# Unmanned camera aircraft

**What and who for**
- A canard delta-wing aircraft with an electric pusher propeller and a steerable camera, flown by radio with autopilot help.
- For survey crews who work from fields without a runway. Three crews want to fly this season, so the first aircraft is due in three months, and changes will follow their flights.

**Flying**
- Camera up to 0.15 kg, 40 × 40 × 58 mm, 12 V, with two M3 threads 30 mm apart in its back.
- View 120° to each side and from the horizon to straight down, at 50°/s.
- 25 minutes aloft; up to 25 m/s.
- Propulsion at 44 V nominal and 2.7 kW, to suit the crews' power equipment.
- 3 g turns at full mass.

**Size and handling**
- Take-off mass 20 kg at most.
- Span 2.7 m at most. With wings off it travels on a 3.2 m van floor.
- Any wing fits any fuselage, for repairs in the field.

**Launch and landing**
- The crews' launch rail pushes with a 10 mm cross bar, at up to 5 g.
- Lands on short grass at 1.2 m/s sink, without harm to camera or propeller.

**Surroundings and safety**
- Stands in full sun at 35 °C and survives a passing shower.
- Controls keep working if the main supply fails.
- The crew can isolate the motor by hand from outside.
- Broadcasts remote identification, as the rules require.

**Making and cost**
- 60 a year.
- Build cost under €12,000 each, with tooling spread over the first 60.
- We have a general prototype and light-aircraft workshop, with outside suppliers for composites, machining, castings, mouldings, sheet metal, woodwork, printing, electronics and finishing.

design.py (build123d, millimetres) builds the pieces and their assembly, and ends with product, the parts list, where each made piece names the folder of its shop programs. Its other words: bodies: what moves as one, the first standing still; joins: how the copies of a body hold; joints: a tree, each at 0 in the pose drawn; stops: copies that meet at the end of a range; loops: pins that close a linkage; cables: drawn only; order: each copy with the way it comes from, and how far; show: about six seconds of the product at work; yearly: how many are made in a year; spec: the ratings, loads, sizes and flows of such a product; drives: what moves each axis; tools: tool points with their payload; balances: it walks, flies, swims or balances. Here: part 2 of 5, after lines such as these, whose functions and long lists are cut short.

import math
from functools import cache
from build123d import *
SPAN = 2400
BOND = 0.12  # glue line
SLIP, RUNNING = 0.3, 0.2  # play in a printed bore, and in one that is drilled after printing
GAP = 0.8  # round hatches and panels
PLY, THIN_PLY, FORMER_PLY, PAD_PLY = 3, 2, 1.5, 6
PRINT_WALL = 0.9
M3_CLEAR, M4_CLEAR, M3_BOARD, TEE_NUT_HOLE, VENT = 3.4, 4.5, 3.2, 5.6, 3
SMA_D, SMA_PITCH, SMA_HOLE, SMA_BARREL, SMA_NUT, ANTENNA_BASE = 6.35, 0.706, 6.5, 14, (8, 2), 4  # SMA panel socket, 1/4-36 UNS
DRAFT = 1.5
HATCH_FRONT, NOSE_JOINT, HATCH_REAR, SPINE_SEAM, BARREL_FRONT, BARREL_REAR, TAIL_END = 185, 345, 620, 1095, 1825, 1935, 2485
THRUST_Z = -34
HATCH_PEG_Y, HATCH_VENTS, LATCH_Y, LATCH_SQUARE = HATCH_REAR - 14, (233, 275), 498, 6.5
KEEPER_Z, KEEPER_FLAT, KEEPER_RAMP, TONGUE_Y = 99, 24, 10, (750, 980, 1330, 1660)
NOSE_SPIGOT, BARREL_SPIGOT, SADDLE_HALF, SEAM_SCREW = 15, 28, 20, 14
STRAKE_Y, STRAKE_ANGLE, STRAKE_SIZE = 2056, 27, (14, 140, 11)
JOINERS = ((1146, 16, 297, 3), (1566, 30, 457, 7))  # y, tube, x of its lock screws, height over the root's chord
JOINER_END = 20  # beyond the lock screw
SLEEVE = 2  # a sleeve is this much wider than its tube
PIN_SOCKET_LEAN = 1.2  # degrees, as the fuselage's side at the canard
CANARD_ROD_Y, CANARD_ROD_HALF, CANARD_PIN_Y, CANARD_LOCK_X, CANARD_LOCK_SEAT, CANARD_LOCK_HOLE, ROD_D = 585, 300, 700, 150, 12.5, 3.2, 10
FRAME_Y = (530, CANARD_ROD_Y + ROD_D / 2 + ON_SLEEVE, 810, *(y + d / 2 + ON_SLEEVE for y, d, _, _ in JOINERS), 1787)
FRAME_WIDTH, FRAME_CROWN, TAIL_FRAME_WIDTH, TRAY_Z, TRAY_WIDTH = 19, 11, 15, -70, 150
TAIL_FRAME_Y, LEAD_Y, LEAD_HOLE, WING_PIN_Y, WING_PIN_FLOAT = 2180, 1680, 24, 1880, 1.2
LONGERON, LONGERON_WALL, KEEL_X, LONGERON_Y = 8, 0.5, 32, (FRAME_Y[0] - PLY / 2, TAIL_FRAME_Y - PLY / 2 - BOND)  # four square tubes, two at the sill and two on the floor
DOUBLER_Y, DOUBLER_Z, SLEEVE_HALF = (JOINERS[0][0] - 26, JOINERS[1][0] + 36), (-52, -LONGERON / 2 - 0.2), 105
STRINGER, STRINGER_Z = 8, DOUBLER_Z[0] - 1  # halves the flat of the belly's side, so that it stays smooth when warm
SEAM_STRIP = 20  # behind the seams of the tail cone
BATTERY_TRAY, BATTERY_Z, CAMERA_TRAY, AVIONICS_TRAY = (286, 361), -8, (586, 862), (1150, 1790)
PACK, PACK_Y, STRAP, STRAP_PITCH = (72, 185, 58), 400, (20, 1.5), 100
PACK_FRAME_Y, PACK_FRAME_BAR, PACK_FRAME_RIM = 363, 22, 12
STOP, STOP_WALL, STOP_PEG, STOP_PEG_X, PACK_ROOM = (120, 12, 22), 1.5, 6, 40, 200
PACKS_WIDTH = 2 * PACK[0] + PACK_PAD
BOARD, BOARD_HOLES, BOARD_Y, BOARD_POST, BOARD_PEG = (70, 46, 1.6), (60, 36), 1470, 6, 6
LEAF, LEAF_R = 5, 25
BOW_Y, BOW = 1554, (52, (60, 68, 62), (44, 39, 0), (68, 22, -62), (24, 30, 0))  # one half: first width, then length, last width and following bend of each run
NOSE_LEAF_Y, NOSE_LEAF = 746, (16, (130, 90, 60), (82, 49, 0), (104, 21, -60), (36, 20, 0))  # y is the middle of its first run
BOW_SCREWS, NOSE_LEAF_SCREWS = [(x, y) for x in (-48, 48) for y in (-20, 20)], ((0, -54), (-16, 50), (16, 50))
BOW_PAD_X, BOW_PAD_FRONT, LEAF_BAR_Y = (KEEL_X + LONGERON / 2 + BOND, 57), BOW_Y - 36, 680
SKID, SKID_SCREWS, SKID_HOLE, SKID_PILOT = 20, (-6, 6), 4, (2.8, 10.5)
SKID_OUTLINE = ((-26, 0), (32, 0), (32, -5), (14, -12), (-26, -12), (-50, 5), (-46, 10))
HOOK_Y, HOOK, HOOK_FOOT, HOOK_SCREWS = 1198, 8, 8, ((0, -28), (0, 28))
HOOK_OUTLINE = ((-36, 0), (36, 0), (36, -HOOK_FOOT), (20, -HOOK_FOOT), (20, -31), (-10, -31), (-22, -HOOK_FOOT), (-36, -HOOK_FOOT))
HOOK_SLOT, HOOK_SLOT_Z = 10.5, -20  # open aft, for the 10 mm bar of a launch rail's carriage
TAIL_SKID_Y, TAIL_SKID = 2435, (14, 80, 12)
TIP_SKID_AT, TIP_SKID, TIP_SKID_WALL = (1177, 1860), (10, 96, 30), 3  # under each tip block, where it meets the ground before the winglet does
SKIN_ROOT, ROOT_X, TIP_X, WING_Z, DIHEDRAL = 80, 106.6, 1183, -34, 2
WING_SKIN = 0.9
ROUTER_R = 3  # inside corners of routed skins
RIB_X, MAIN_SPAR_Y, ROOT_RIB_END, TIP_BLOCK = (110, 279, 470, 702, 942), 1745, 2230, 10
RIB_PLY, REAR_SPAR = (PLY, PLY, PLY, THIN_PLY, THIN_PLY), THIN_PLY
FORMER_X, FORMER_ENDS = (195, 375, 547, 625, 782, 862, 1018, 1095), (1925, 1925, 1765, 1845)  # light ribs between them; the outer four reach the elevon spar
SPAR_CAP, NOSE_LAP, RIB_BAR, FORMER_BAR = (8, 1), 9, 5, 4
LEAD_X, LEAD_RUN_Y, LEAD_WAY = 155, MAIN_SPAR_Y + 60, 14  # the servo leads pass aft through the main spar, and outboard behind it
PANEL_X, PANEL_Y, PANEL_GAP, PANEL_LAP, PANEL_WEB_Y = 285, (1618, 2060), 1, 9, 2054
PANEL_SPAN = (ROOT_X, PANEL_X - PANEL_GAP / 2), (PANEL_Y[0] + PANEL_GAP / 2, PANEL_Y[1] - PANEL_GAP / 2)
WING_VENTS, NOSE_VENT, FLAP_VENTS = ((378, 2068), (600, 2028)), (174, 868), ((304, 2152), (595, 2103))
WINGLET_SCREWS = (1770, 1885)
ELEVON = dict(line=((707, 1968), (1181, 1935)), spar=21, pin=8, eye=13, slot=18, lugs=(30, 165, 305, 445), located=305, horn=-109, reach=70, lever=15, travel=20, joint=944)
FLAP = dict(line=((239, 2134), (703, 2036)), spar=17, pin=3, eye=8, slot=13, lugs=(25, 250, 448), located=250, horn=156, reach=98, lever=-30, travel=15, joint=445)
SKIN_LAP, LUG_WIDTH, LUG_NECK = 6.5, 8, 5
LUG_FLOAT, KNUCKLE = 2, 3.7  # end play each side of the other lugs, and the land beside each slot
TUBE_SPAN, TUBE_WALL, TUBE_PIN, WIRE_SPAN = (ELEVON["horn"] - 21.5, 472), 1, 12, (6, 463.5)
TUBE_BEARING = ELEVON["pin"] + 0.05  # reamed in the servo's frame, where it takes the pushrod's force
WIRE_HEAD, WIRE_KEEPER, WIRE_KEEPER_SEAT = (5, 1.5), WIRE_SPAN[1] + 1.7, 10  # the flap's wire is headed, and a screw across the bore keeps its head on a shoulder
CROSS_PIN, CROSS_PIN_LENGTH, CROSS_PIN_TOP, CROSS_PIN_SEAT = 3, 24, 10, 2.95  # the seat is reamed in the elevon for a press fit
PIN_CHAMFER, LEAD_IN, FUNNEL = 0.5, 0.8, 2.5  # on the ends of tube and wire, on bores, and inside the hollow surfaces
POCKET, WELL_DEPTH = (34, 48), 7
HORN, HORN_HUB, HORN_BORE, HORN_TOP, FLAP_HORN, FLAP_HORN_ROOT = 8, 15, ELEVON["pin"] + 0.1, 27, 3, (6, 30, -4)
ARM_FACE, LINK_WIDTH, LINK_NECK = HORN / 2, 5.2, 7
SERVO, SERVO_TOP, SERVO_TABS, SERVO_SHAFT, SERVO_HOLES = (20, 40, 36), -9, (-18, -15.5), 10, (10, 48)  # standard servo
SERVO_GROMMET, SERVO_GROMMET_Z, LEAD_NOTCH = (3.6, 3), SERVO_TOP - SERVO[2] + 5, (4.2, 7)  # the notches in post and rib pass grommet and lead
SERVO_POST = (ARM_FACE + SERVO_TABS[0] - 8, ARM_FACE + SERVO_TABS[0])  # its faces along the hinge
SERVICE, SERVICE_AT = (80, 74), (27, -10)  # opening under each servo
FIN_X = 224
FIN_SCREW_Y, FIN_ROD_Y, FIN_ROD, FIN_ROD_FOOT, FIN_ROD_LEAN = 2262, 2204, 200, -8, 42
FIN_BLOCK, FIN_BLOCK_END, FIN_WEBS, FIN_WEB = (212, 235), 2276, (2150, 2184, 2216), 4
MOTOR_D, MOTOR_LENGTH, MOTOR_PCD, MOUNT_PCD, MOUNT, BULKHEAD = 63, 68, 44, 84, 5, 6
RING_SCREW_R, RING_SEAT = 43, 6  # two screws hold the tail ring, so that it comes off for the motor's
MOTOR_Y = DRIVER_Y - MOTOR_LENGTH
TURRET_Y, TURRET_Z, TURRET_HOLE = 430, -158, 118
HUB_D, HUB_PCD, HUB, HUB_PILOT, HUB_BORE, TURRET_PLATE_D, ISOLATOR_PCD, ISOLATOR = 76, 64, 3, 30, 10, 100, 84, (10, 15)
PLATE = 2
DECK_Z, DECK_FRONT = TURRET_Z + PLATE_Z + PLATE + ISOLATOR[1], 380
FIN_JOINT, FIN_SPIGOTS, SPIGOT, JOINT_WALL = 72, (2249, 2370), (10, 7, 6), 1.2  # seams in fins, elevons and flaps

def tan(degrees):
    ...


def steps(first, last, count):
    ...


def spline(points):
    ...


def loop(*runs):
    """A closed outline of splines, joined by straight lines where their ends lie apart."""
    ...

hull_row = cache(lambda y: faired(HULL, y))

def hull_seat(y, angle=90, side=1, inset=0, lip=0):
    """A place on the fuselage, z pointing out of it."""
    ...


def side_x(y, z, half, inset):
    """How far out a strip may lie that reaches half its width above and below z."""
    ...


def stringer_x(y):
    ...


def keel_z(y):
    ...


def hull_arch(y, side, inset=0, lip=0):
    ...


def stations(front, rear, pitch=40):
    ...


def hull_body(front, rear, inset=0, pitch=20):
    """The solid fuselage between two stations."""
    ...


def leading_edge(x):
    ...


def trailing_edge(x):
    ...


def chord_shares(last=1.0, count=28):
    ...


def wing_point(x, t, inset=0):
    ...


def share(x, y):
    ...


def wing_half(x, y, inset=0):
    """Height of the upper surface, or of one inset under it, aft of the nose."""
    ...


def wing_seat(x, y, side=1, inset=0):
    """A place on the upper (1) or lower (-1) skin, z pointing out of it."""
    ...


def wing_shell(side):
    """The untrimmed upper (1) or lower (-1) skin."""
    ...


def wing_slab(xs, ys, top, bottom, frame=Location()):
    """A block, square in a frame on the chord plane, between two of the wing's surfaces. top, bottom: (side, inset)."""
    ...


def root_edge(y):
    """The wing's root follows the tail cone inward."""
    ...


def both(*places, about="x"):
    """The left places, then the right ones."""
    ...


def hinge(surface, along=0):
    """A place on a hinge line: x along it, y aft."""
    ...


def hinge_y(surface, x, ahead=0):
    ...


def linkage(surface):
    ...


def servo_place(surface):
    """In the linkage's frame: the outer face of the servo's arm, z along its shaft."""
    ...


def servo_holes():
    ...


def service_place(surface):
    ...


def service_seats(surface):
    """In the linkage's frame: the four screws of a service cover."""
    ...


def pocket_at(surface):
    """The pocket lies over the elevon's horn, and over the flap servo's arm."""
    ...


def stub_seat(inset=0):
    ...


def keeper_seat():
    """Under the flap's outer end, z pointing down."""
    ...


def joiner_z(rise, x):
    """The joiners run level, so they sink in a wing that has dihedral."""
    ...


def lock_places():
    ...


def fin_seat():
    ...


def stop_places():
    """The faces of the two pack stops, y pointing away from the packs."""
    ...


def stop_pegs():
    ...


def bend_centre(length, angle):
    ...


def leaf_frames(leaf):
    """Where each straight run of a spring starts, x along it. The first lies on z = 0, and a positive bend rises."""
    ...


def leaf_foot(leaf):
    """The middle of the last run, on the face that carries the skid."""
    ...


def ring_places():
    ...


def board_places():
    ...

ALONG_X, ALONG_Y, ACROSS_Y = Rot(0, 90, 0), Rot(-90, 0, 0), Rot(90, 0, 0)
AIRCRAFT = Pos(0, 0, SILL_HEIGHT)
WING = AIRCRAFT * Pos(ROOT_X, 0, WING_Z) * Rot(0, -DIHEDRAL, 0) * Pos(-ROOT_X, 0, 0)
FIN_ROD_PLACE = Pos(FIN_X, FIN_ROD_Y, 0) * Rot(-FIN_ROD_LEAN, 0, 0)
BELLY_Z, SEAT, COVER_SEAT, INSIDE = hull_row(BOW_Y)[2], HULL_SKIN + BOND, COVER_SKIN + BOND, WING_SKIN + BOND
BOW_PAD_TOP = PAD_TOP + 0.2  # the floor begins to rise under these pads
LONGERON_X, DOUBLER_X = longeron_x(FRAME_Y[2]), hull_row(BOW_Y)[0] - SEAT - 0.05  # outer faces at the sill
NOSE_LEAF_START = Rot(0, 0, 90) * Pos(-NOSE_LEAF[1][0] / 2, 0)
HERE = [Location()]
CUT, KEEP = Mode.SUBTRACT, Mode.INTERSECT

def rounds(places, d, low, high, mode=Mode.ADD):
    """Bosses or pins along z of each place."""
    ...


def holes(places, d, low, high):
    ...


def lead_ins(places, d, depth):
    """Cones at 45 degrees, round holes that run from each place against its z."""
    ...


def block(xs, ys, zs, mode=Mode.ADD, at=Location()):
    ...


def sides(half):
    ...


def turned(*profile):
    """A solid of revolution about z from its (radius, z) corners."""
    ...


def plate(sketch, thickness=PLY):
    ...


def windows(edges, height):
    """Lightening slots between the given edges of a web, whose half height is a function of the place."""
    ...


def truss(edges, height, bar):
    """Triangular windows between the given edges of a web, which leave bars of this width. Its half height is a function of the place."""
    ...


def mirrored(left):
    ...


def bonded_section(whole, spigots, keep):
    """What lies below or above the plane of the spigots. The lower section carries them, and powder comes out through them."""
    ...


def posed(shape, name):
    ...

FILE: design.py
def seam_strip(front, rear):
    """Bonded behind a seam of the tail cone, which lies on z = 0.."""
    def section(y):
        outer = [Vector(side_x(y, THRUST_Z, abs(z), SEAT + 0.05), y, z) for z in steps(*sides(SEAM_STRIP / 2), 4)]
        return loop(outer, [p - (PRINT_WALL + 0.1, 0, 0) for p in outer[::-1]])

    with BuildPart() as strip:
        add(Solid.make_loft([section(y) for y in stations(front, rear, 15)]))
    return strip.part


def make_front_seam_strip():
    return seam_strip(BARREL_REAR + BARREL_SPIGOT + 1, TAIL_FRAME_Y - PLY)


def make_rear_seam_strip():
    return seam_strip(TAIL_FRAME_Y + PLY, MOTOR_Y - MOUNT - BULKHEAD - 1)


def make_tail_ring():
    r, mouth, foot = hull_row(TAIL_END)[0], MOTOR_D / 2 + 7, MOTOR_Y - TAIL_END
    outside = (r - 2.5, BOND), (r - 0.5, BOND), (r - 2, 6), (mouth + 2, 20)
    with BuildPart() as ring:
        add(turned((r - 4.5, -3), (r - 2.5, -3), *outside, (mouth, 20), (r - 4.5, 5)))
        rounds(ring_places(), 8.5, foot, 20)  # these stand on the motor mount
        add(turned(*outside[2:], (r, 25), (r, 6)), mode=CUT)
        holes(ring_places(), M3_CLEAR, foot, 20)
        holes(ring_places(), 6, RING_SEAT, 21)
    return ring.part


def strake(y, angle, side, size, corner, bond=BOND):
    width, length, height = size
    with BuildPart() as part:
        with BuildSketch(Plane(hull_seat(y, angle, side, inset=5))):
            RectangleRounded(width, length, corner)
        extrude(amount=height + 4, taper=5)
        add(hull_body(y - 100, min(y + 100, TAIL_END), -bond), mode=CUT)
    return part.part


def make_side_strake():
    """Hollow toward the cone."""
    width, length, height = STRAKE_SIZE
    with BuildPart() as part:
        add(strake(STRAKE_Y, STRAKE_ANGLE, 1, STRAKE_SIZE, 3))
        block(sides(width / 2 - 3), sides(length / 2 - 4), (-10, height - 2.5), CUT, hull_seat(STRAKE_Y, STRAKE_ANGLE))
    return part.part


def make_tail_skid():
    return strake(TAIL_SKID_Y, 90, -1, TAIL_SKID, 6, bond=0.18)  # the cone's wall is thickest here, where it is drawn least


def hull_outline(y, below, above):
    return Face(loop(*([(p.X, p.Z) for p in hull_arch(y, side, inset)][::side] for side, inset in ((1, above), (-1, below)))))


def keel_notches(y):
    with Locations(*((x, keel_z(y)) for x in sides(KEEL_X))):
        Rectangle(LONGERON + 2 * BOND, 2 * (LONGERON + BOND), mode=CUT)


def frame(y, top=200):
    """A hoop with a floor bar for the trays and notches for what runs along the hull. A low top bar is the latch's keeper, with a ramp each side.."""
    with BuildSketch() as window:
        with Locations((0, 0), (0, FRAME_WIDTH - FRAME_CROWN)):
            add(hull_outline(y, FRAME_WIDTH, FRAME_WIDTH))
        left = [(KEEPER_FLAT / 2, top), (120, top + (120 - KEEPER_FLAT / 2) * tan(KEEPER_RAMP)), (120, TRAY_Z)]
        Polygon(*left[::-1], *((-x, z) for x, z in left), align=None, mode=KEEP)
    with BuildSketch() as hoop:
        add(hull_outline(y - PLY / 2, SEAT, SEAT + 0.3))
        add(window.sketch, mode=CUT)
        with Locations((LONGERON_X, 0), (-LONGERON_X, 0)):
            Rectangle(2 * (LONGERON + BOND), LONGERON + 2 * BOND, mode=CUT)
        keel_notches(y)
        with Locations(*((x, STRINGER_Z) for x in sides(stringer_x(y)))):
            Rectangle(STRINGER + 2 * BOND, FORMER_PLY + 2 * BOND, mode=CUT)
        if DOUBLER_Y[0] < y < DOUBLER_Y[1]:
            with Locations(*(Pos(way * DOUBLER_X, 0) * Rot(0, 0, -way * DRAFT) for way in (-1, 1))):
                Rectangle(2 * (PLY + BOND), 2 * BOND - DOUBLER_Z[0], align=(Align.CENTER, Align.MAX), mode=CUT)
        if y == FRAME_Y[4]:  # it stands on the bow's pads
            with Locations(*((x, BELLY_Z) for x in sides((KEEL_X + BOW_PAD_X[1] + BOND) / 2))):
                Rectangle(BOW_PAD_X[1] + BOND - KEEL_X, 2 * (BOW_PAD_TOP + BOND), mode=CUT)
        if y not in FRAME_Y[2:5]:  # the floor bars over springs and hook stay whole
            with Locations((0, TRAY_Z - 15)):
                SlotOverall(110, 10, mode=CUT)
    return plate(hoop.sketch)


def make_latch_frame():
    return frame(FRAME_Y[0], KEEPER_Z)


def make_canard_frame():
    return frame(FRAME_Y[1])


def make_centre_frame():
    return frame(FRAME_Y[2])


def make_front_joiner_frame():
    return frame(FRAME_Y[3])


def make_joiner_frame():
    return frame(FRAME_Y[4])


def make_rear_frame():
    return frame(FRAME_Y[5])


def floor_bar(y):
    with BuildSketch() as bar:
        add(hull_outline(y - PLY / 2, SEAT, SEAT))
        with Locations((0, TRAY_Z)):
            Rectangle(240, 240, align=(Align.CENTER, Align.MIN), mode=CUT)
        keel_notches(y)
    return plate(bar.sketch)


def make_leaf_bar():
    """Holds the nose leaf's front end.."""
    return floor_bar(LEAF_BAR_Y)


def make_floor_bar():
    """Doubles the two frames that the springs push on.."""
    return floor_bar(FRAME_Y[2] + PLY)


def make_pack_frame():
    """Carries the battery tray's front end on the belly's sides and floor.."""
    with BuildSketch() as window:
        add(hull_outline(PACK_FRAME_Y, PACK_FRAME_RIM, PACK_FRAME_RIM))
        with Locations((0, BATTERY_Z - PACK_FRAME_BAR)):
            Rectangle(240, 240, align=(Align.CENTER, Align.MIN), mode=CUT)
    with BuildSketch() as hoop:
        add(hull_outline(PACK_FRAME_Y - PLY / 2, SEAT, SEAT))
        with Locations((0, BATTERY_Z)):
            Rectangle(240, 240, align=(Align.CENTER, Align.MIN), mode=CUT)
        add(window.sketch, mode=CUT)
    return plate(hoop.sketch)


def make_side_stringer():
    """Halved into the frames and bonded on edge to the belly's side.."""
    edge = [(stringer_x(y), y) for y in stations(FRAME_Y[0] - 2 * PLY, FRAME_Y[5] + 2 * PLY)]
    with BuildSketch() as strip:
        add(Face(loop(edge, [(x - STRINGER, y) for x, y in edge[::-1]])))
        with Locations(*((stringer_x(y) - STRINGER, y) for y in FRAME_Y)):
            Rectangle(STRINGER, PLY + 2 * BOND, mode=CUT)
    return plate(strip.sketch, FORMER_PLY)


def make_side_doubler():
    """Takes the wing's lift from both sleeves into the frames, the longeron and the belly's side.."""
    low, high = DOUBLER_Z
    with BuildSketch() as doubler:
        with Locations((sum(DOUBLER_Y) / 2, (low + high) / 2)):
            RectangleRounded(DOUBLER_Y[1] - DOUBLER_Y[0], high - low, 3)
        with Locations((0, (low + high) / 2)):
            windows([FRAME_Y[3] + 20, JOINERS[1][0] - 35], lambda y: (high - low) / 2)
        for y, d, _, rise in JOINERS:
            with Locations((y, WING_Z + rise)):
                Circle((d + SLEEVE + SLIP) / 2, mode=CUT)
    return plate(doubler.sketch)


def make_tail_frame():
    with BuildSketch() as hoop:
        add(hull_outline(TAIL_FRAME_Y + PLY / 2, SEAT, SEAT))
        add(hull_outline(TAIL_FRAME_Y, TAIL_FRAME_WIDTH, TAIL_FRAME_WIDTH), mode=CUT)
    return plate(hoop.sketch)


def make_motor_bulkhead():
    with BuildSketch() as wall:
        add(hull_outline(MOTOR_Y - MOUNT, SEAT, SEAT))
        with Locations((0, THRUST_Z)):
            Circle(28, mode=CUT)
            with PolarLocations(MOUNT_PCD / 2, 4, 45):
                Circle(TEE_NUT_HOLE / 2, mode=CUT)
            with PolarLocations(40, 4):
                SlotOverall(30, 12, rotation=90, mode=CUT)
    return plate(wall.sketch, BULKHEAD)


def shelf_outline(front, z):
    """A shelf that fills the belly at this height, back to the latch frame."""
    def half_width(y):
        arch = hull_arch(y, -1, SEAT)
        a, b = next((a, b) for a, b in zip(arch, arch[1:]) if b.Z < z)
        return a.X + (b.X - a.X) * (z - a.Z) / (b.Z - a.Z)

    edge = [(half_width(y), y) for y in steps(front, FRAME_Y[0] - PLY / 2 - 0.1, 8)]
    return Face(loop(edge, [(-x, y) for x, y in edge[::-1]]))


def make_battery_tray():
    tongue, front = BATTERY_TRAY
    with BuildSketch() as tray:
        add(shelf_outline(front, BATTERY_Z))
        with Locations((0, front)):
            RectangleRounded(TRAY_WIDTH, 2 * (front - tongue), 5)
        with Locations((0, PACK_Y)):
            with GridLocations(PACKS_WIDTH + PLY, STRAP_PITCH, 2, 2):
                Rectangle(PLY, STRAP[0] + 2, mode=CUT)
        with Locations((0, TURRET_Y)):
            with GridLocations(PACK[0] - 10, 0, 2, 1):  # the turret's screws are reached through these
                SlotOverall(100, 40, rotation=90, mode=CUT)
        with Locations((0, PACK_FRAME_Y - 34)):
            with GridLocations(PACK[0] - 10, 0, 2, 1):
                Circle(20, mode=CUT)
        with Locations(*(stop * peg for stop in stop_places() for peg in stop_pegs())):
            Circle((STOP_PEG + 0.2) / 2, mode=CUT)
    return plate(tray.sketch)


def tray_outline(ends, slots):
    """Slots: x, y, length, width.."""
    with BuildSketch() as tray:
        with Locations((0, sum(ends) / 2)):
            RectangleRounded(TRAY_WIDTH, ends[1] - ends[0], 5)
        for x, y, length, width in slots:
            with Locations((x, y)):
                SlotOverall(length, width, rotation=90, mode=CUT)
    return tray.sketch


def make_camera_tray():
    return plate(tray_outline(CAMERA_TRAY, [(38, 835, 40, 30), (-56, 760, 84, 20), (0, 700, 30, 28), (54, 765, 70, 18), (50, 622, 44, 30)]), THIN_PLY)


def make_avionics_tray():
    slots = [*((x, 1340, 190, 36) for x in sides(48)), *((x, 1645, 95, 38) for x in sides(46)), (-30, 1205, 70, 56), (52, 1195, 40, 24), (0, 1535, 66, 60),
             (0, 1672, 56, 30), (0, 1265, 50, 40), (0, 1415, 46, 40), (0, BOARD_Y, 46, 40), *((x, 1510, 130, 22) for x in sides(55))]
    with BuildPart() as tray:
        add(plate(tray_outline(AVIONICS_TRAY, slots), THIN_PLY))
        holes([Pos(0, BOARD_Y) * place for place in board_places()], BOARD_PEG + 0.2, -PLY, PLY)
    return tray.part


def make_pack_stop():
    """An angle with gussets, pegged and bonded to the tray.."""
    width, foot, height = STOP
    with BuildPart() as stop:
        block(sides(width / 2), (0, foot), (0, STOP_WALL))
        block(sides(width / 2), (0, STOP_WALL), (0, height))
        with BuildSketch(*(Plane.YZ.offset(x) for x in steps(*sides((width - STOP_WALL) / 2), 4))):
            Polygon((0, 0), (foot, 0), (foot, STOP_WALL), (STOP_WALL, height), (0, height), align=None)
        extrude(amount=STOP_WALL / 2, both=True)
        rounds(stop_pegs(), STOP_PEG, -PLY, 0)
    return stop.part


def make_turret_deck():
    with BuildSketch() as deck:
        add(shelf_outline(DECK_FRONT, DECK_Z))
        with Locations((0, TURRET_Y)):
            Circle(22, mode=CUT)
            with PolarLocations(ISOLATOR_PCD / 2, 4, 45):
                Circle(M3_CLEAR / 2, mode=CUT)
        with Locations((66, 460), (-66, 460)):
            SlotOverall(90, 30, rotation=90, mode=CUT)
        with Locations((0, 492)):
            SlotOverall(80, 36, mode=CUT)
    return plate(deck.sketch)


def make_pin_socket():
    with BuildPart() as socket:
        with BuildSketch(Plane.XY.offset(-2)):
            SlotOverall(50, 13, rotation=90)
        extrude(amount=3)
        rounds(HERE, 10, -14, 0)
        split(bisect_by=Plane(Rot(0, PIN_SOCKET_LEAN, 0)), keep=Keep.BOTTOM)  # to lie flat on the belly's side
        holes(HERE, 5 + SLIP, -14, 1)
    return socket.part


def make_antenna_base():
    with BuildPart() as base:
        with BuildSketch():
            RectangleRounded(18, 24, 6)
        extrude(amount=ANTENNA_BASE, taper=15)
        holes(HERE, SMA_HOLE, 0, ANTENNA_BASE)
    return base.part


def make_latch_cam():
    with BuildSketch() as cam:
        with Locations((0, 16)):
            SlotCenterToCenter(32, 18, rotation=90)
        Rectangle(LATCH_SQUARE + 0.2, LATCH_SQUARE + 0.2, mode=CUT)
    return plate(cam.sketch, PLATE)


def make_board_post():
    with BuildPart() as post:
        rounds(HERE, 8, 0, BOARD_POST)
        rounds(HERE, BOARD_PEG, -THIN_PLY, 0)
        holes(HERE, 4, 0, BOARD_POST)
    return post.part


def make_servo_board():
    with BuildPart() as board:
        with BuildSketch():
            Rectangle(*BOARD[:2])
        extrude(amount=BOARD[2])
        holes(board_places(), M3_BOARD, 0, BOARD[2])
    return board.part


# ======== Springs, skids and launch hook


def spring_leaf(leaf):
    width, *runs = leaf
    with BuildPart() as part:
        for start, (length, last, angle) in zip(leaf_frames(leaf), runs):
            with BuildSketch(Plane(start)):
                Polygon((0, -width / 2), (length, -last / 2), (length, last / 2), (0, width / 2), align=None)
            extrude(amount=LEAF)
            if angle:
                with BuildSketch(Plane(start * Pos(length, 0, LEAF / 2) * ALONG_X)):
                    Rectangle(LEAF, last)
                revolve(axis=Axis((start * bend_centre(length, angle)).position, (0, -angle, 0)), revolution_arc=abs(angle))
            width = last
    return part.part


def make_main_bow():
    with BuildPart() as bow:
        add(spring_leaf(BOW))
        holes([leaf_foot(BOW) * Pos(0, y) for y in SKID_SCREWS], SKID_HOLE, -LEAF, 0)
        mirror(about=Plane.YZ)
        holes([Pos(*spot) for spot in BOW_SCREWS], M4_CLEAR, 0, LEAF)
    return bow.part


def make_nose_leaf():
    with BuildPart() as leaf:
        add(spring_leaf(NOSE_LEAF))
        holes([leaf_foot(NOSE_LEAF) * Pos(x, 0) for x in SKID_SCREWS], SKID_HOLE, -LEAF, 0)
        holes([NOSE_LEAF_START.inverse() * Pos(*spot) for spot in NOSE_LEAF_SCREWS], M4_CLEAR, 0, LEAF)
    return leaf.part


def skid_outline():
    with BuildSketch() as side:
        Polygon(*SKID_OUTLINE, align=None)
        fillet([side.vertices().sort_by_distance((*SKID_OUTLINE[k], 0))[0] for k in (0, 3, 4)], 12)
    return side.sketch


def make_skid():
    with BuildPart() as skid:
        add(plate(skid_outline(), SKID))
        holes([Pos(y, 0) * ALONG_Y for y in SKID_SCREWS], SKID_PILOT[0], -SKID_PILOT[1], 0)
    return skid.part


def hook_outline():
    with BuildSketch() as side:
        Polygon(*HOOK_OUTLINE, align=None)
        with Locations((20, HOOK_SLOT_Z)):
            SlotCenterToCenter(40, HOOK_SLOT, mode=CUT)
        fillet(side.vertices().filter_by_position(Axis.Y, -40, -1).filter_by(lambda corner: abs(corner.X) > 5), 1.5)
    return side.sketch


def make_launch_hook():
    with BuildPart() as hook:
        add(plate(hook_outline(), HOOK))
        holes([Pos(y, 0) * ALONG_Y for _, y in HOOK_SCREWS], M4_CLEAR, -HOOK_FOOT, 0)
    return hook.part


def make_tip_skid():
    """A bow on a foot that is bonded to the lower skin."""
    (x, y), (width, length, depth) = TIP_SKID_AT, TIP_SKID

    def foot(half, below):
        return [Vector(at, -max(wing_half(x + side, at, -BOND) for side in sides(width / 2)) - below) for at in steps(y - half, y + half, 6)]

    with BuildSketch() as bow:
        for line, sag, mode in ((foot(length / 2, 0), depth, Mode.ADD), (foot(length / 2 - 1.5 * TIP_SKID_WALL, STOP_WALL), depth - STOP_WALL - TIP_SKID_WALL, CUT)):
            add(Face(Wire([spline(line), Edge.make_three_point_arc(line[-1], line[3] - (0, sag), line[0])])), mode=mode)
    return plate(bow.sketch, width)


def pad_outline(xs, ys, screws):
    """A pad on the floor, with holes for tee nuts."""
    with BuildSketch() as pad:
        with Locations((sum(xs) / 2, sum(ys) / 2)):
            Rectangle(xs[1] - xs[0], ys[1] - ys[0])
        with Locations(*screws):
            Circle(TEE_NUT_HOLE / 2, mode=CUT)
    return pad.sketch


def keel_pad(ys, screws, window):
    """It lies between the keels."""
    with BuildSketch() as pad:
        add(pad_outline(sides(KEEL_X - LONGERON / 2 - BOND), ys, screws))
        RectangleRounded(*window, 8, mode=CUT)
    return plate(pad.sketch, PAD_PLY)


def make_nose_pad():
    return keel_pad((LEAF_BAR_Y + PLY / 2 + BOND - NOSE_LEAF_Y, FRAME_Y[2] - PLY / 2 - BOND - NOSE_LEAF_Y), NOSE_LEAF_SCREWS, (36, 66))


def make_hook_pad():
    return keel_pad(sides(HOOK_Y - FRAME_Y[3] - PLY / 2 - BOND), HOOK_SCREWS, (36, 30))


def make_bow_pad():
    return plate(pad_outline(BOW_PAD_X, (BOW_PAD_FRONT - BOW_Y, FRAME_Y[4] + PLY / 2 - BOW_Y), BOW_SCREWS[2:]), PAD_PLY)


def make_bow_bearer():
    """Stands on a pad beside the keel, from frame to frame, and takes the moment of the skid's drag."""
    front, rear, step = FRAME_Y[3] + PLY / 2 + BOND, FRAME_Y[4] - PLY / 2 - BOND, BOW_PAD_FRONT - 0.5
    floor, pad, top = BELLY_Z + SEAT, BELLY_Z + BOW_PAD_TOP + BOND, TRAY_Z - 0.05
    with BuildSketch() as web:
        Polygon((front, floor), (step, floor), (step, pad), (rear, pad), (rear, top), (rear - 100, top), (front, floor + 10), align=None)
        with Locations((0, floor + 12)):
            windows([front + 170, rear - 100], lambda y: 14)
    return plate(web.sketch)


# ======== Wing


def skin_waste(side):
    """What the router takes off a skin's root and trailing edge, from above."""
    inner, step = FLAP["line"][0][0] - 2.5, ELEVON["line"][0][0] - 2.5
    notch = [(inner, hinge_y(FLAP, inner, SKIN_LAP)), (step, hinge_y(FLAP, step, SKIN_LAP)), (step, hinge_y(ELEVON, step, SKIN_LAP))]
    with BuildSketch() as waste:
        with BuildLine():
            taper = Spline([(root_edge(y), y) for y in steps(PANEL_Y[1] + 20, 2340, 6)])
            Polyline(taper @ 1, (60, 2340), (60, 600), (ROOT_X, 600), (ROOT_X, BARREL_REAR + 25), taper @ 0)
        make_face()
        Polygon(*notch, (SPAN / 2, hinge_y(ELEVON, SPAN / 2, SKIN_LAP)), (SPAN / 2, 2340), (inner, 2340), align=None)
        corners = [notch[0], notch[2]]
        if side > 0:
            panel = [(PANEL_X + PANEL_GAP / 2, y + way * PANEL_GAP / 2) for y, way in zip(PANEL_Y, (-1, 1))]
            Polygon((70, panel[0][1]), *panel, (70, panel[1][1]), align=None)
            corners += panel
        fillet([waste.vertices().sort_by_distance((*corner, 0))[0] for corner in corners], ROUTER_R)
    return waste.sketch


def skin_openings(side, left):
    with BuildSketch() as openings:
        if side > 0:
            with Locations(*(pocket_at(surface) for surface in (ELEVON, FLAP)[:1 + left])):
                RectangleRounded(*POCKET, ROUTER_R)
        else:
            with Locations(*(linkage(surface) * service_place(surface) for surface in (ELEVON, FLAP))):
                RectangleRounded(*SERVICE, 5)
    return openings.sketch

def skin_holes(side, left):
    """Places and diameters of a skin's drilled holes: for the wing's lock screws above, drains and the horn's pin below, the fin, vents and the stub antenna."""
    if side < 0:
        return [*((wing_seat(x, y, -1), 4) for y, _, x, _ in JOINERS), (fin_seat(), M4_CLEAR), (wing_seat(*tuple(linkage(ELEVON).position)[:2], -1), 12)]
    locks = [WING.inverse() * AIRCRAFT * place * Pos(0, 0, wing_half(x, y) - joiner_z(rise, x)) for place, (y, _, x, rise) in zip(lock_places(), JOINERS)]
    return [*((place, 6) for place in locks), *((wing_seat(*at), 4) for at in WING_VENTS), (wing_seat(*NOSE_VENT), VENT),
            (fin_seat() * Pos(0, 0, -2 * wing_half(FIN_X, FIN_SCREW_Y)) * Rot(180, 0, 0), 6),
            (wing_seat(FIN_X, FIN_ROD_Y + 7.5), 16), *([] if left else [(stub_seat(), SMA_HOLE)])]


@cache
def wing_skin(side, left=True):
    with BuildPart() as skin:
        add(wing_shell(side))
        for cut in (skin_waste(side), skin_openings(side, left)):
            extrude(cut, 60, dir=(0, 0, 1), both=True, mode=CUT)
        for place, d in skin_holes(side, left):
            holes([place], d, -3, 2)
    return skin.part


def make_left_upper_skin():
    return wing_skin(1)


def make_right_upper_skin():
    return mirrored(wing_skin(1, False))


def make_left_lower_skin():
    return wing_skin(-1)


def make_right_lower_skin():
    return mirrored(wing_skin(-1))


@cache
def make_left_panel():
    """Its flange is bonded under the upper skin on three sides, and the rest of it on the ribs, the spar cap and the rear web."""
    (root, outer), (front, rear) = PANEL_SPAN
    xs, ys = (root - 2, outer + PANEL_LAP + 3), (front - PANEL_LAP - 3, rear + PANEL_LAP + 3)
    with BuildPart() as rebate:
        add(wing_slab(xs, ys, (1, -3), (1, INSIDE)))
        block((0, outer), (front, rear), (0, 60), CUT)
    with BuildPart() as flange:
        block((RIB_X[0] + PLY, xs[1] + 1), (ys[0] - 1, ys[1] + 1), (0, 60))
        block((0, outer - 3), (front + 3, rear - 3), (0, 60), CUT)
        block((0, xs[1] + 1), (MAIN_SPAR_Y - 5, MAIN_SPAR_Y + 20), (0, 60), CUT)
        for x, span in ((FORMER_X[0], (0, MAIN_SPAR_Y)), (FIN_BLOCK[1] - PLY / 2, (MAIN_SPAR_Y, ys[1] + 1)), (RIB_X[1], (0, ys[1] + 1))):
            block((x - 2.5, x + 2.5), span, (0, 60), CUT)
    with BuildPart() as recess:
        add(wing_slab(xs, ys, (1, WING_SKIN), (1, 5)))
        add(flange.part, mode=CUT)
    with BuildPart() as panel:
        add(wing_slab((root, xs[1] - 2), (ys[0] + 2, ys[1] - 2), (1, WING_SKIN - PRINT_WALL), (1, INSIDE + PRINT_WALL)))
        add(rebate.part, mode=CUT)
        add(recess.part, mode=CUT)
    return posed(panel.part, "panel")


def make_right_panel():
    return mirrored(make_left_panel())


def wing_outline(x, inset, end):
    """The wing's section at x from the nose back to y = end, lying flat."""
    upper = [(p.Y, p.Z) for p in (wing_point(x, t, inset) for t in chord_shares(share(x, end)))]
    return Face(loop([*upper[:0:-1], *((y, -z) for y, z in upper)]))


def cap_seat(x):
    """Height of a spar cap's inner face."""
    return min(wing_half(x, MAIN_SPAR_Y + y, INSIDE) for y in sides(SPAR_CAP[0] / 2)) - SPAR_CAP[1]


def rib(x, end, thickness=PLY, bar=RIB_BAR):
    """A main rib reaches the nose, and a former starts behind the nose strip.."""
    outer, main = x + thickness / 2, x in RIB_X
    tubes = [(y, d + SLEEVE, rise) for y, d, lock, rise in JOINERS if lock + JOINER_END > x] + [(WING_PIN_Y, 8, JOINERS[0][3])] * (x <= RIB_X[1])
    ways = [(LEAD_RUN_Y, LEAD_WAY)] * (LEAD_X < x <= RIB_X[2])
    solid = [(MAIN_SPAR_Y, 6), *((y, d / 2 + 5) for y, d, _ in tubes), *((y, d / 2 + 2) for y, d in ways)]
    if x in RIB_X[:3]:  # a web with round holes carries the spar's load forward to the main joiner
        solid.append(((JOINERS[1][0] + MAIN_SPAR_Y) / 2, (MAIN_SPAR_Y - JOINERS[1][0]) / 2))
        ways += [(y, round(wing_half(x, y))) for y in (JOINERS[1][0] + 54, LEAD_Y + 2)]
    if x == RIB_X[3]:  # round the torque tube
        solid.append((hinge_y(ELEVON, x), 10))
    with BuildSketch() as web:
        add(wing_outline(outer, INSIDE, end))
        if not main:
            with Locations((leading_edge(outer) + NOSE_LAP + 3, 0)):
                Rectangle(40, 60, align=(Align.MAX, Align.CENTER), mode=CUT)
        truss([leading_edge(outer) + 22, *(y + way * half for y, half in sorted(solid) for way in (-1, 1)), end - bar], lambda y: wing_half(outer, y, INSIDE + 1), bar)
        for y, z, d in (*((y, joiner_z(rise, x), d + SLIP) for y, d, rise in tubes), *((y, 0, d) for y, d in ways)):
            with Locations((y, z)):
                Circle(d / 2, mode=CUT)
        if x == RIB_X[3]:
            with Locations((hinge_y(ELEVON, x), 0)):
                Circle(ELEVON["pin"] / 2 + 0.6, mode=CUT)
        if x > RIB_X[0]:
            with Locations((MAIN_SPAR_Y, 30)):
                Rectangle(THIN_PLY + 0.2, 60, mode=CUT)
            with Locations(*((MAIN_SPAR_Y, z) for z in sides(cap_seat(outer) - 0.15 + 5))):
                Rectangle(SPAR_CAP[0] + 0.4, 10, mode=CUT)
    return plate(web.sketch, thickness)


def rib_end(surface, x, thickness=PLY):
    return hinge_y(surface, x + thickness / 2, surface["spar"] + REAR_SPAR + BOND)


def make_root_rib():
    return rib(RIB_X[0], ROOT_RIB_END)


def make_panel_rib():
    return rib(RIB_X[1], rib_end(FLAP, RIB_X[1]))


def make_joiner_rib():
    return rib(RIB_X[2], rib_end(FLAP, RIB_X[2]))


def make_crank_rib():
    return rib(RIB_X[3], rib_end(FLAP, RIB_X[3], RIB_PLY[3]) + REAR_SPAR, RIB_PLY[3])


def make_outer_rib():
    return rib(RIB_X[4], rib_end(ELEVON, RIB_X[4], RIB_PLY[4]), RIB_PLY[4])


def former(k):
    x = FORMER_X[k]
    return rib(x, FORMER_ENDS[k] if k < len(FORMER_ENDS) else rib_end(ELEVON, x, FORMER_PLY), FORMER_PLY, FORMER_BAR)


def make_first_former():
    return former(0)


def make_second_former():
    return former(1)


def make_third_former():
    return former(2)


def make_fourth_former():
    return former(3)


def make_fifth_former():
    return former(4)


def make_sixth_former():
    return former(5)


def make_seventh_former():
    return former(6)


def make_eighth_former():
    return former(7)


def nose_strip(bay):
    """From one main rib to the next."""
    def run(x, inset):
        upper = [wing_point(x, t, inset) for t in chord_shares(share(x, leading_edge(x) + NOSE_LAP), 6)]
        return [*upper[:0:-1], *(Vector(p.X, p.Y, -p.Z) for p in upper)]

    faces = [*(x - thickness / 2 for x, thickness in zip(RIB_X, RIB_PLY)), TIP_X - TIP_BLOCK]
    with BuildPart() as strip:
        add(Solid.make_loft([loop(run(x, INSIDE), run(x, INSIDE + PRINT_WALL)[::-1]) for x in steps(faces[bay] + RIB_PLY[bay] + BOND, faces[bay + 1] - BOND, 8)]))
    return strip.part


def make_root_nose_strip():
    return nose_strip(0)


def make_inner_nose_strip():
    return nose_strip(1)


def make_middle_nose_strip():
    return nose_strip(2)


def make_outer_nose_strip():
    return nose_strip(3)


def make_tip_nose_strip():
    return nose_strip(4)


def make_tip_block():
    end = hinge_y(ELEVON, TIP_X, ELEVON["spar"] + REAR_SPAR + BOND)
    with BuildSketch() as outline:
        add(wing_outline(TIP_X, INSIDE, end))
        truss([leading_edge(TIP_X) + 8, *(y + way * 6 for y in WINGLET_SCREWS for way in (-1, 1)), end - 2], lambda y: wing_half(TIP_X, y, INSIDE + 0.5), 2)
        with Locations(*((y, 0) for y in WINGLET_SCREWS)):
            Circle(5 / 2, mode=CUT)
    return plate(outline.sketch, TIP_BLOCK)


def spar_outline(frame, first, last, thickness=PLY):
    """A web that stands on the x axis of a frame on the chord plane and fills the wing's depth."""
    def half(s):
        return min(wing_half(p.X, p.Y, INSIDE) for p in ((frame * Pos(s, face)).position for face in sides(thickness / 2)))
    upper = [(s, half(s)) for s in steps(first, last, 12)]
    return Face(loop(upper, [(s, -z) for s, z in upper[::-1]])), half


def cap_line(above):
    return [(x, cap_seat(x) + above) for x in steps(RIB_X[0] + PLY / 2 + BOND, TIP_X - TIP_BLOCK - BOND, 24)]


def make_main_spar():
    upper = cap_line(-BOND)
    crossings = sorted([*zip(RIB_X[1:], RIB_PLY[1:]), *((x, FORMER_PLY) for x in FORMER_X)])
    with BuildSketch() as web:
        add(Face(loop(upper, [(x, -z) for x, z in upper[::-1]])))
        edges = [RIB_X[0], *(x for x, _ in crossings), TIP_X - TIP_BLOCK]
        for inner, outer in zip(edges, edges[1:]):
            with Locations(((inner + outer) / 2, 0)):
                SlotOverall(0.6 * (outer - inner), cap_seat(outer), mode=CUT)
        for x, thickness in crossings:
            with Locations((x, -30)):
                Rectangle(thickness + 0.2, 60, mode=CUT)
    return plate(web.sketch, THIN_PLY)


def make_spar_cap():
    """A straight strip, laid along the web's edge and across its slots.."""
    return plate(Face(loop(cap_line(0), cap_line(SPAR_CAP[1])[::-1])), SPAR_CAP[0])


def make_rear_panel_web():
    first, last = RIB_X[0] + PLY / 2 + BOND, RIB_X[1] - PLY / 2 - BOND
    outline, half = spar_outline(Pos(0, PANEL_WEB_Y), first, last)
    with BuildSketch() as web:
        add(outline)
        windows([first + 10, last - 10], half)
    return plate(web.sketch)


def spar_frame(surface):
    return hinge(surface) * Pos(0, -surface["spar"] - REAR_SPAR / 2)


def rear_spar(surface, first, last):
    with BuildSketch() as web:
        add(spar_outline(spar_frame(surface), first, last, REAR_SPAR)[0])
        with Locations(*((s, 0) for s in surface["lugs"])):
            Rectangle(LUG_WIDTH + 0.2, LUG_NECK + 0.2, mode=CUT)
    return plate(web.sketch, REAR_SPAR)


def make_elevon_spar():
    return rear_spar(ELEVON, -1, 477)


def make_flap_spar():
    return rear_spar(FLAP, 1, 474.5)


def servo_rib_frame(surface):
    """Beside the servo's post, x pointing aft from the hinge."""
    return linkage(surface) * Pos(SERVO_POST[0] - BOND - THIN_PLY / 2, 0) * Rot(0, 0, 90)


def servo_rib(surface):
    """Ties a servo's frame to both skins, the main spar and the flap spar.."""
    frame = servo_rib_frame(surface)

    def meets(web, face):
        """Where each side of the rib reaches a face of a web."""
        ends = [[(web.inverse() * frame * Pos(s, side)).position.Y for s in (0, 1)] for side in sides(THIN_PLY / 2)]
        return [(face - a) / (b - a) for a, b in ends]

    spar, middle = Pos(0, MAIN_SPAR_Y), -surface["reach"] - SERVO_SHAFT
    first, last = max(meets(spar, THIN_PLY / 2 + BOND)), min(meets(spar_frame(FLAP), -REAR_SPAR / 2 - BOND))
    cap, lead = max(meets(spar, SPAR_CAP[0] / 2 + 0.3)), meets(spar, LEAD_RUN_Y - MAIN_SPAR_Y)[0]
    outline, half = spar_outline(frame, first, last, THIN_PLY)
    with BuildSketch() as web:
        add(outline)
        with Locations(*((first, z) for z in sides(half(first)))):
            Rectangle(2 * (cap - first), 2 * (SPAR_CAP[1] + 0.5), mode=CUT)
        with Locations((middle, 0)):
            Rectangle(SERVO[1] + 1, SERVO[0] + 1, mode=CUT)
        with Locations((middle - SERVO[1] / 2, 0)):
            RectangleRounded(2 * LEAD_NOTCH[1], LEAD_NOTCH[0], 1, mode=CUT)
        with Locations((lead, 0)):
            Circle(LEAD_WAY / 2, mode=CUT)
        truss([first + 6, lead - LEAD_WAY, lead + LEAD_WAY, middle - 35], lambda s: half(s) - 2, RIB_BAR)
    return plate(web.sketch, THIN_PLY)


def make_elevon_servo_rib():
    return servo_rib(ELEVON)


def make_flap_servo_rib():
    return servo_rib(FLAP)


def collar(d):
    """Carries the M5 screw that locks a joiner in its sleeve.."""
    r = (d + SLEEVE) / 2
    with BuildPart() as part:
        rounds([ALONG_X], 2 * r + 6, -8, 8)
        rounds(HERE, 12, 0, r + 11)
        holes([ALONG_X], 2 * r + SLIP, -8, 8)
        holes(HERE, 5.4, 0, r + 11)
        holes(HERE, 6, r + 3, r + 11)
    return part.part


def make_front_collar():
    return collar(JOINERS[0][1])


def make_main_collar():
    return collar(JOINERS[1][1])


@cache
def make_left_fin_block():
    """The fin's seat and the socket of its rod, with three webs to the root rib and one to the rear panel web.."""
    root, front, (inner, outer) = RIB_X[0] + PLY / 2 + BOND, PANEL_WEB_Y + PLY / 2 + BOND, FIN_BLOCK
    with BuildPart() as part:
        add(wing_slab((root, outer), (front, FIN_BLOCK_END), (1, INSIDE), (-1, INSIDE)))
        block((0, outer - PLY), (0, FIN_WEBS[0]), sides(40), CUT)
        block((root + PLY, outer - PLY), (FIN_WEBS[0] + FIN_WEB, FIN_WEBS[1]), sides(40), CUT)
        block((root + PLY, inner), (FIN_WEBS[1] + FIN_WEB, FIN_WEBS[2]), sides(40), CUT)
        block((0, inner), (FIN_WEBS[2] + FIN_WEB, FIN_BLOCK_END + 1), sides(40), CUT)
        holes([Pos(outer, y) * ALONG_X for y in steps(front + 18, FIN_WEBS[0] - 16, 2)], 18, -PLY, 0)
        holes([fin_seat()], M4_CLEAR, -30, 2)
        holes([FIN_ROD_PLACE], ROD_D + SLIP, -30, 30)
    return part.part


def make_right_fin_block():
    return mirrored(make_left_fin_block())


# ======== Elevons, flaps and their linkages


def surface_body(surface, inset=0):
    """A control surface with a nose that is round about its hinge."""
    (x0, _), (x1, _) = surface["line"]
    stretch, sections = -hinge_y(surface, x0, 1) + hinge_y(surface, x0), []
    for x in steps(x0 + inset, x1 - inset, 8):
        y, end = hinge_y(surface, x), trailing_edge(x) - 6 * inset
        r = wing_half(x, y, inset) - 0.1
        nose = [(x, y - stretch * r * math.sin(math.radians(a)), -r * math.cos(math.radians(a))) for a in steps(0, 180, 12)]
        upper = [nose[-1], *((x, at, wing_half(x, at, inset)) for at in steps(y, end, 6)[1:])]
        sections.append(loop(nose, upper, [(x, at, -z) for _, at, z in upper[::-1]]))
    return Solid.make_loft(sections)


def surface_joint(surface):
    return Pos(surface["joint"], hinge_y(surface, surface["joint"]) + 35) * ALONG_X


def control_surface(surface, blocks):
    """Hollow, with a solid knuckle and a rib at each lug, and a solid block over each further stretch of the hinge."""
    frame = hinge(surface)
    slots = {s: LUG_WIDTH / 2 + (SLIP if s == surface["located"] else LUG_FLOAT) for s in surface["lugs"]}
    mouths = [s + half + KNUCKLE for s, half in slots.items() if not any(xs[0] < s + half + KNUCKLE < xs[1] for xs, _ in blocks)]
    with BuildPart() as room:
        add(surface_body(surface, PRINT_WALL))
        for s, half in slots.items():
            block((s - half - KNUCKLE, s + half + KNUCKLE), (-30, surface["slot"] / 2 + 2), sides(30), CUT, frame)
            block((s - 0.5, s + 0.5), (0, 75), sides(30), CUT, frame)
        for xs, ys in blocks:
            block(xs, ys, sides(30), CUT, frame)
        block(sides(40), sides(250), sides(JOINT_WALL), CUT, surface_joint(surface))
    with BuildPart() as part:
        add(surface_body(surface))
        add(room.part, mode=CUT)
        for s, half in slots.items():
            block((s - half, s + half), (-30, surface["slot"] / 2), sides(surface["slot"] / 2), CUT, frame)
        holes([Pos(x, y + 35) * ALONG_X for x, y in surface["line"]], 8, -3, 3)  # powder comes out here
        lead_ins([hinge(surface, s) * ALONG_X for s in mouths], surface["pin"] + SLIP, FUNNEL)  # the pin comes from the wing's tip
        holes([Pos(surface["joint"], hinge_y(surface, surface["joint"])) * ALONG_X], surface["pin"] + 2 * FUNNEL, *sides(2 * JOINT_WALL))
    return part.part


@cache
def elevon():
    with BuildPart() as part:
        add(control_surface(ELEVON, [((TUBE_PIN - 7, TUBE_PIN + 9), sides(7))]))
        holes([hinge(ELEVON) * ALONG_X], ELEVON["pin"] + SLIP, -5, 480)
        holes([hinge(ELEVON, TUBE_PIN)], CROSS_PIN_SEAT, -25, CROSS_PIN_TOP + 1)
        holes([hinge(ELEVON, TUBE_PIN)], 9, -25, -10)  # pliers draw the pin from here
    return part.part


@cache
def make_left_inner_elevon():
    return bonded_section(elevon(), [surface_joint(ELEVON)], Keep.BOTTOM)


def make_right_inner_elevon():
    return mirrored(make_left_inner_elevon())


@cache
def make_left_outer_elevon():
    return bonded_section(elevon(), [surface_joint(ELEVON)], Keep.TOP)


def make_right_outer_elevon():
    return mirrored(make_left_outer_elevon())


@cache
def flap():
    front, rear, top = FLAP_HORN_ROOT
    with BuildPart() as part:
        add(control_surface(FLAP, [((FLAP["horn"] - 2, FLAP["horn"] + 7), (front - 3, rear + 3)), ((WIRE_KEEPER - 9, 480), (-30, 4.5))]))
        holes([hinge(FLAP) * ALONG_X], FLAP["pin"] + SLIP, WIRE_SPAN[0] - 2, 480)
        holes([hinge(FLAP) * ALONG_X], WIRE_HEAD[0] + 2 * RUNNING, WIRE_SPAN[1] - WIRE_HEAD[1], 480)
        holes([keeper_seat()], M3_CLEAR, -17, 0)
        holes([keeper_seat()], 4, -6, 0)
        holes([keeper_seat()], 6.2, 0, 20)
        block((ARM_FACE - FLAP_HORN - 0.1, ARM_FACE + 0.1), (front - 0.1, rear + 0.1), (-30, top + 0.1), CUT, linkage(FLAP))
        holes([wing_seat(*spot) for spot in FLAP_VENTS], VENT, -3, 2)
    return part.part


@cache
def make_left_inner_flap():
    return bonded_section(flap(), [surface_joint(FLAP)], Keep.BOTTOM)


def make_right_inner_flap():
    return mirrored(make_left_inner_flap())


@cache
def make_left_outer_flap():
    return bonded_section(flap(), [surface_joint(FLAP)], Keep.TOP)


def make_right_outer_flap():
    return mirrored(make_left_outer_flap())


def lug(surface, play):
    """The lugs and the servo's frame are bonded with the hinge pin in them as their jig.."""
    face = -surface["spar"] + BOND
    with BuildPart() as part:
        rounds([ALONG_X], surface["eye"], *sides(LUG_WIDTH / 2))
        block(sides(LUG_WIDTH / 2), (face - REAR_SPAR - 2, 0), sides(LUG_NECK / 2))
        block(sides(9), (face, face + 1.5), sides(6))
        holes([ALONG_X], surface["pin"] + play, *sides(LUG_WIDTH))
        lead_ins(both(Pos(LUG_WIDTH / 2, 0) * ALONG_X), surface["pin"] + play, LEAD_IN)
    return part.part


def make_elevon_lug():
    return lug(ELEVON, RUNNING)


def make_flap_lug():
    return lug(FLAP, SLIP)


def cross_pin_places():
    return [Pos(TUBE_PIN, 0), Pos(ELEVON["horn"], 0)]


def make_torque_tube():
    with BuildPart() as tube:
        rounds([ALONG_X], ELEVON["pin"], *TUBE_SPAN)
        chamfer(tube.edges().filter_by(GeomType.CIRCLE), PIN_CHAMFER)
        holes([ALONG_X], ELEVON["pin"] - 2 * TUBE_WALL, *TUBE_SPAN)
        holes(cross_pin_places(), CROSS_PIN, -6, 6)
    return tube.part


def make_hinge_wire():
    with BuildPart() as wire:
        rounds([ALONG_X], FLAP["pin"], *WIRE_SPAN)
        chamfer(wire.edges().sort_by(Axis.X)[0], PIN_CHAMFER)
        rounds([ALONG_X], WIRE_HEAD[0], WIRE_SPAN[1] - WIRE_HEAD[1], WIRE_SPAN[1])
    return wire.part


def horn_outline():
    with BuildSketch() as outline:
        Circle(HORN_HUB / 2)
        Polygon((-5, 0), (5, 0), (3, HORN_TOP - 3), (-3, HORN_TOP - 3), align=None)
        with Locations((0, HORN_TOP - 3)):
            Circle(3)
        fillet(outline.vertices().filter_by_position(Axis.Y, 3, 8), 4)
    return outline.sketch


def make_elevon_horn():
    with BuildPart() as horn:
        add(plate(horn_outline(), HORN))
        holes(HERE, HORN_BORE, *sides(HORN))
        lead_ins([Rot(turn, 0, 0) * Pos(0, 0, HORN / 2) for turn in (0, 180)], HORN_BORE, PIN_CHAMFER)
        holes([Pos(0, ELEVON["lever"])], 3, *sides(HORN))
        holes([ALONG_Y], CROSS_PIN, -HORN_HUB, CROSS_PIN_TOP + 1)
    return horn.part


def make_flap_horn():
    (front, rear, top), eye = FLAP_HORN_ROOT, FLAP["lever"]
    with BuildSketch() as outline:
        Polygon((front, top), (front, -15), (-3.5, eye + 2.5), (3, eye - 3), (rear, -11), (rear, top), align=None)
        with Locations((0, eye)):
            Circle(4.5)
    with BuildPart() as horn:
        add(plate(outline.sketch, FLAP_HORN))
        holes([Pos(0, eye)], 3, -3, 3)
    return horn.part


def servo_frame(surface):
    """Bonded round the service opening and to its rib."""
    frame, y = linkage(surface), -surface["reach"]
    aft, middle = 12 if surface is ELEVON else y + 20, y - SERVO_SHAFT
    with BuildPart() as post:
        add(wing_slab(SERVO_POST, (middle - 33, aft), (1, 0), (-1, INSIDE + 1), frame))
        block((-50, 0), (y - 60, 20), (9.5, 40), CUT)
        block((-50, 0), (middle - SERVO[1] / 2 - 0.4, middle + SERVO[1] / 2 + 0.4), (-SERVO[0] / 2 - 0.4, 40), CUT)
        block((-50, 0), (middle - SERVO[1] / 2 - LEAD_NOTCH[1], middle), sides(LEAD_NOTCH[0] / 2), CUT)
        if surface is ELEVON:
            block((-50, 0), (middle + 30, -9), (-14, 5), CUT)
    with BuildPart() as part:
        add(wing_slab((SERVO_POST[0], 74), (middle - 44, max(aft + 2, middle + 44)), (-1, INSIDE + 2), (-1, INSIDE), frame))
        block((-8, 80), (middle + 44.1, 20), sides(40), CUT)
        block(sides(SERVICE[0] / 2 - 5), sides(SERVICE[1] / 2 - 5), sides(40), CUT, service_place(surface))
        add(post.part)
        rounds(service_seats(surface), 8, -8, -INSIDE - 0.2)
        holes(service_seats(surface), 1.7, -9, 0)
        holes([servo_place(surface) * hole for hole in servo_holes()], 2.3, SERVO_TABS[0] - 9, SERVO_TABS[0])
        if surface is ELEVON:
            holes([ALONG_X], TUBE_BEARING, *SERVO_POST)
            lead_ins([Pos(SERVO_POST[1], 0) * ALONG_X], TUBE_BEARING, LEAD_IN)
    return part.part


def service_cover(surface):
    x, y, _ = service_place(surface).position
    with BuildPart() as cover:
        add(wing_slab((x - 45, x + 45), (y - 42, y + 42), (-1, WING_SKIN + 0.1), (-1, 0), linkage(surface)))
        with BuildSketch():
            with Locations((x, y)):
                RectangleRounded(SERVICE[0] - GAP, SERVICE[1] - GAP, 5)
            if surface is FLAP:
                with Locations((ARM_FACE, -surface["reach"])):
                    SlotOverall(34, 14, rotation=90, mode=CUT)
        extrude(amount=-40, mode=KEEP)
        holes(service_seats(surface), 2.5, -3, 2)
    return cover.part


@cache
def make_left_elevon_servo_frame():
    return servo_frame(ELEVON)


def make_right_elevon_servo_frame():
    return mirrored(make_left_elevon_servo_frame())


@cache
def make_left_flap_servo_frame():
    return servo_frame(FLAP)


def make_right_flap_servo_frame():
    return mirrored(make_left_flap_servo_frame())


@cache
def make_left_elevon_servo_cover():
    return service_cover(ELEVON)


def make_right_elevon_servo_cover():
    return mirrored(make_left_elevon_servo_cover())


@cache
def make_left_flap_servo_cover():
    return service_cover(FLAP)


def make_right_flap_servo_cover():
    return mirrored(make_left_flap_servo_cover())


def make_pocket_well():
    width, length = POCKET
    with BuildPart() as well:
        block(sides(width / 2 + 3), sides(length / 2 + 3), (-1, 0))
        block(sides(width / 2 + 1), sides(length / 2 + 1), (-WELL_DEPTH, 0))
        block(sides(width / 2), sides(length / 2), (1 - WELL_DEPTH, 0), CUT)
        block(sides(10), (-length, 8), (-WELL_DEPTH, 0), CUT)
    return well.part


# ======== Canards, fins and winglets


def flank(out):
    """The fuselage and the wing's nose beside the canard, from above, grown by so much."""
    with BuildPart() as part:
        with BuildSketch():
            with BuildLine():
                side = Spline([(hull_row(y)[0] + out, y) for y in steps(330, 510, 6)])
                wing = [(x + out, leading_edge(x) + 10) for x in ((side @ 1).X - out, 140)]
                Polyline(side @ 1, *wing, (60, wing[1][1]), (60, 330), side @ 0)
            make_face()
        extrude(amount=50, both=True)
    return part.part
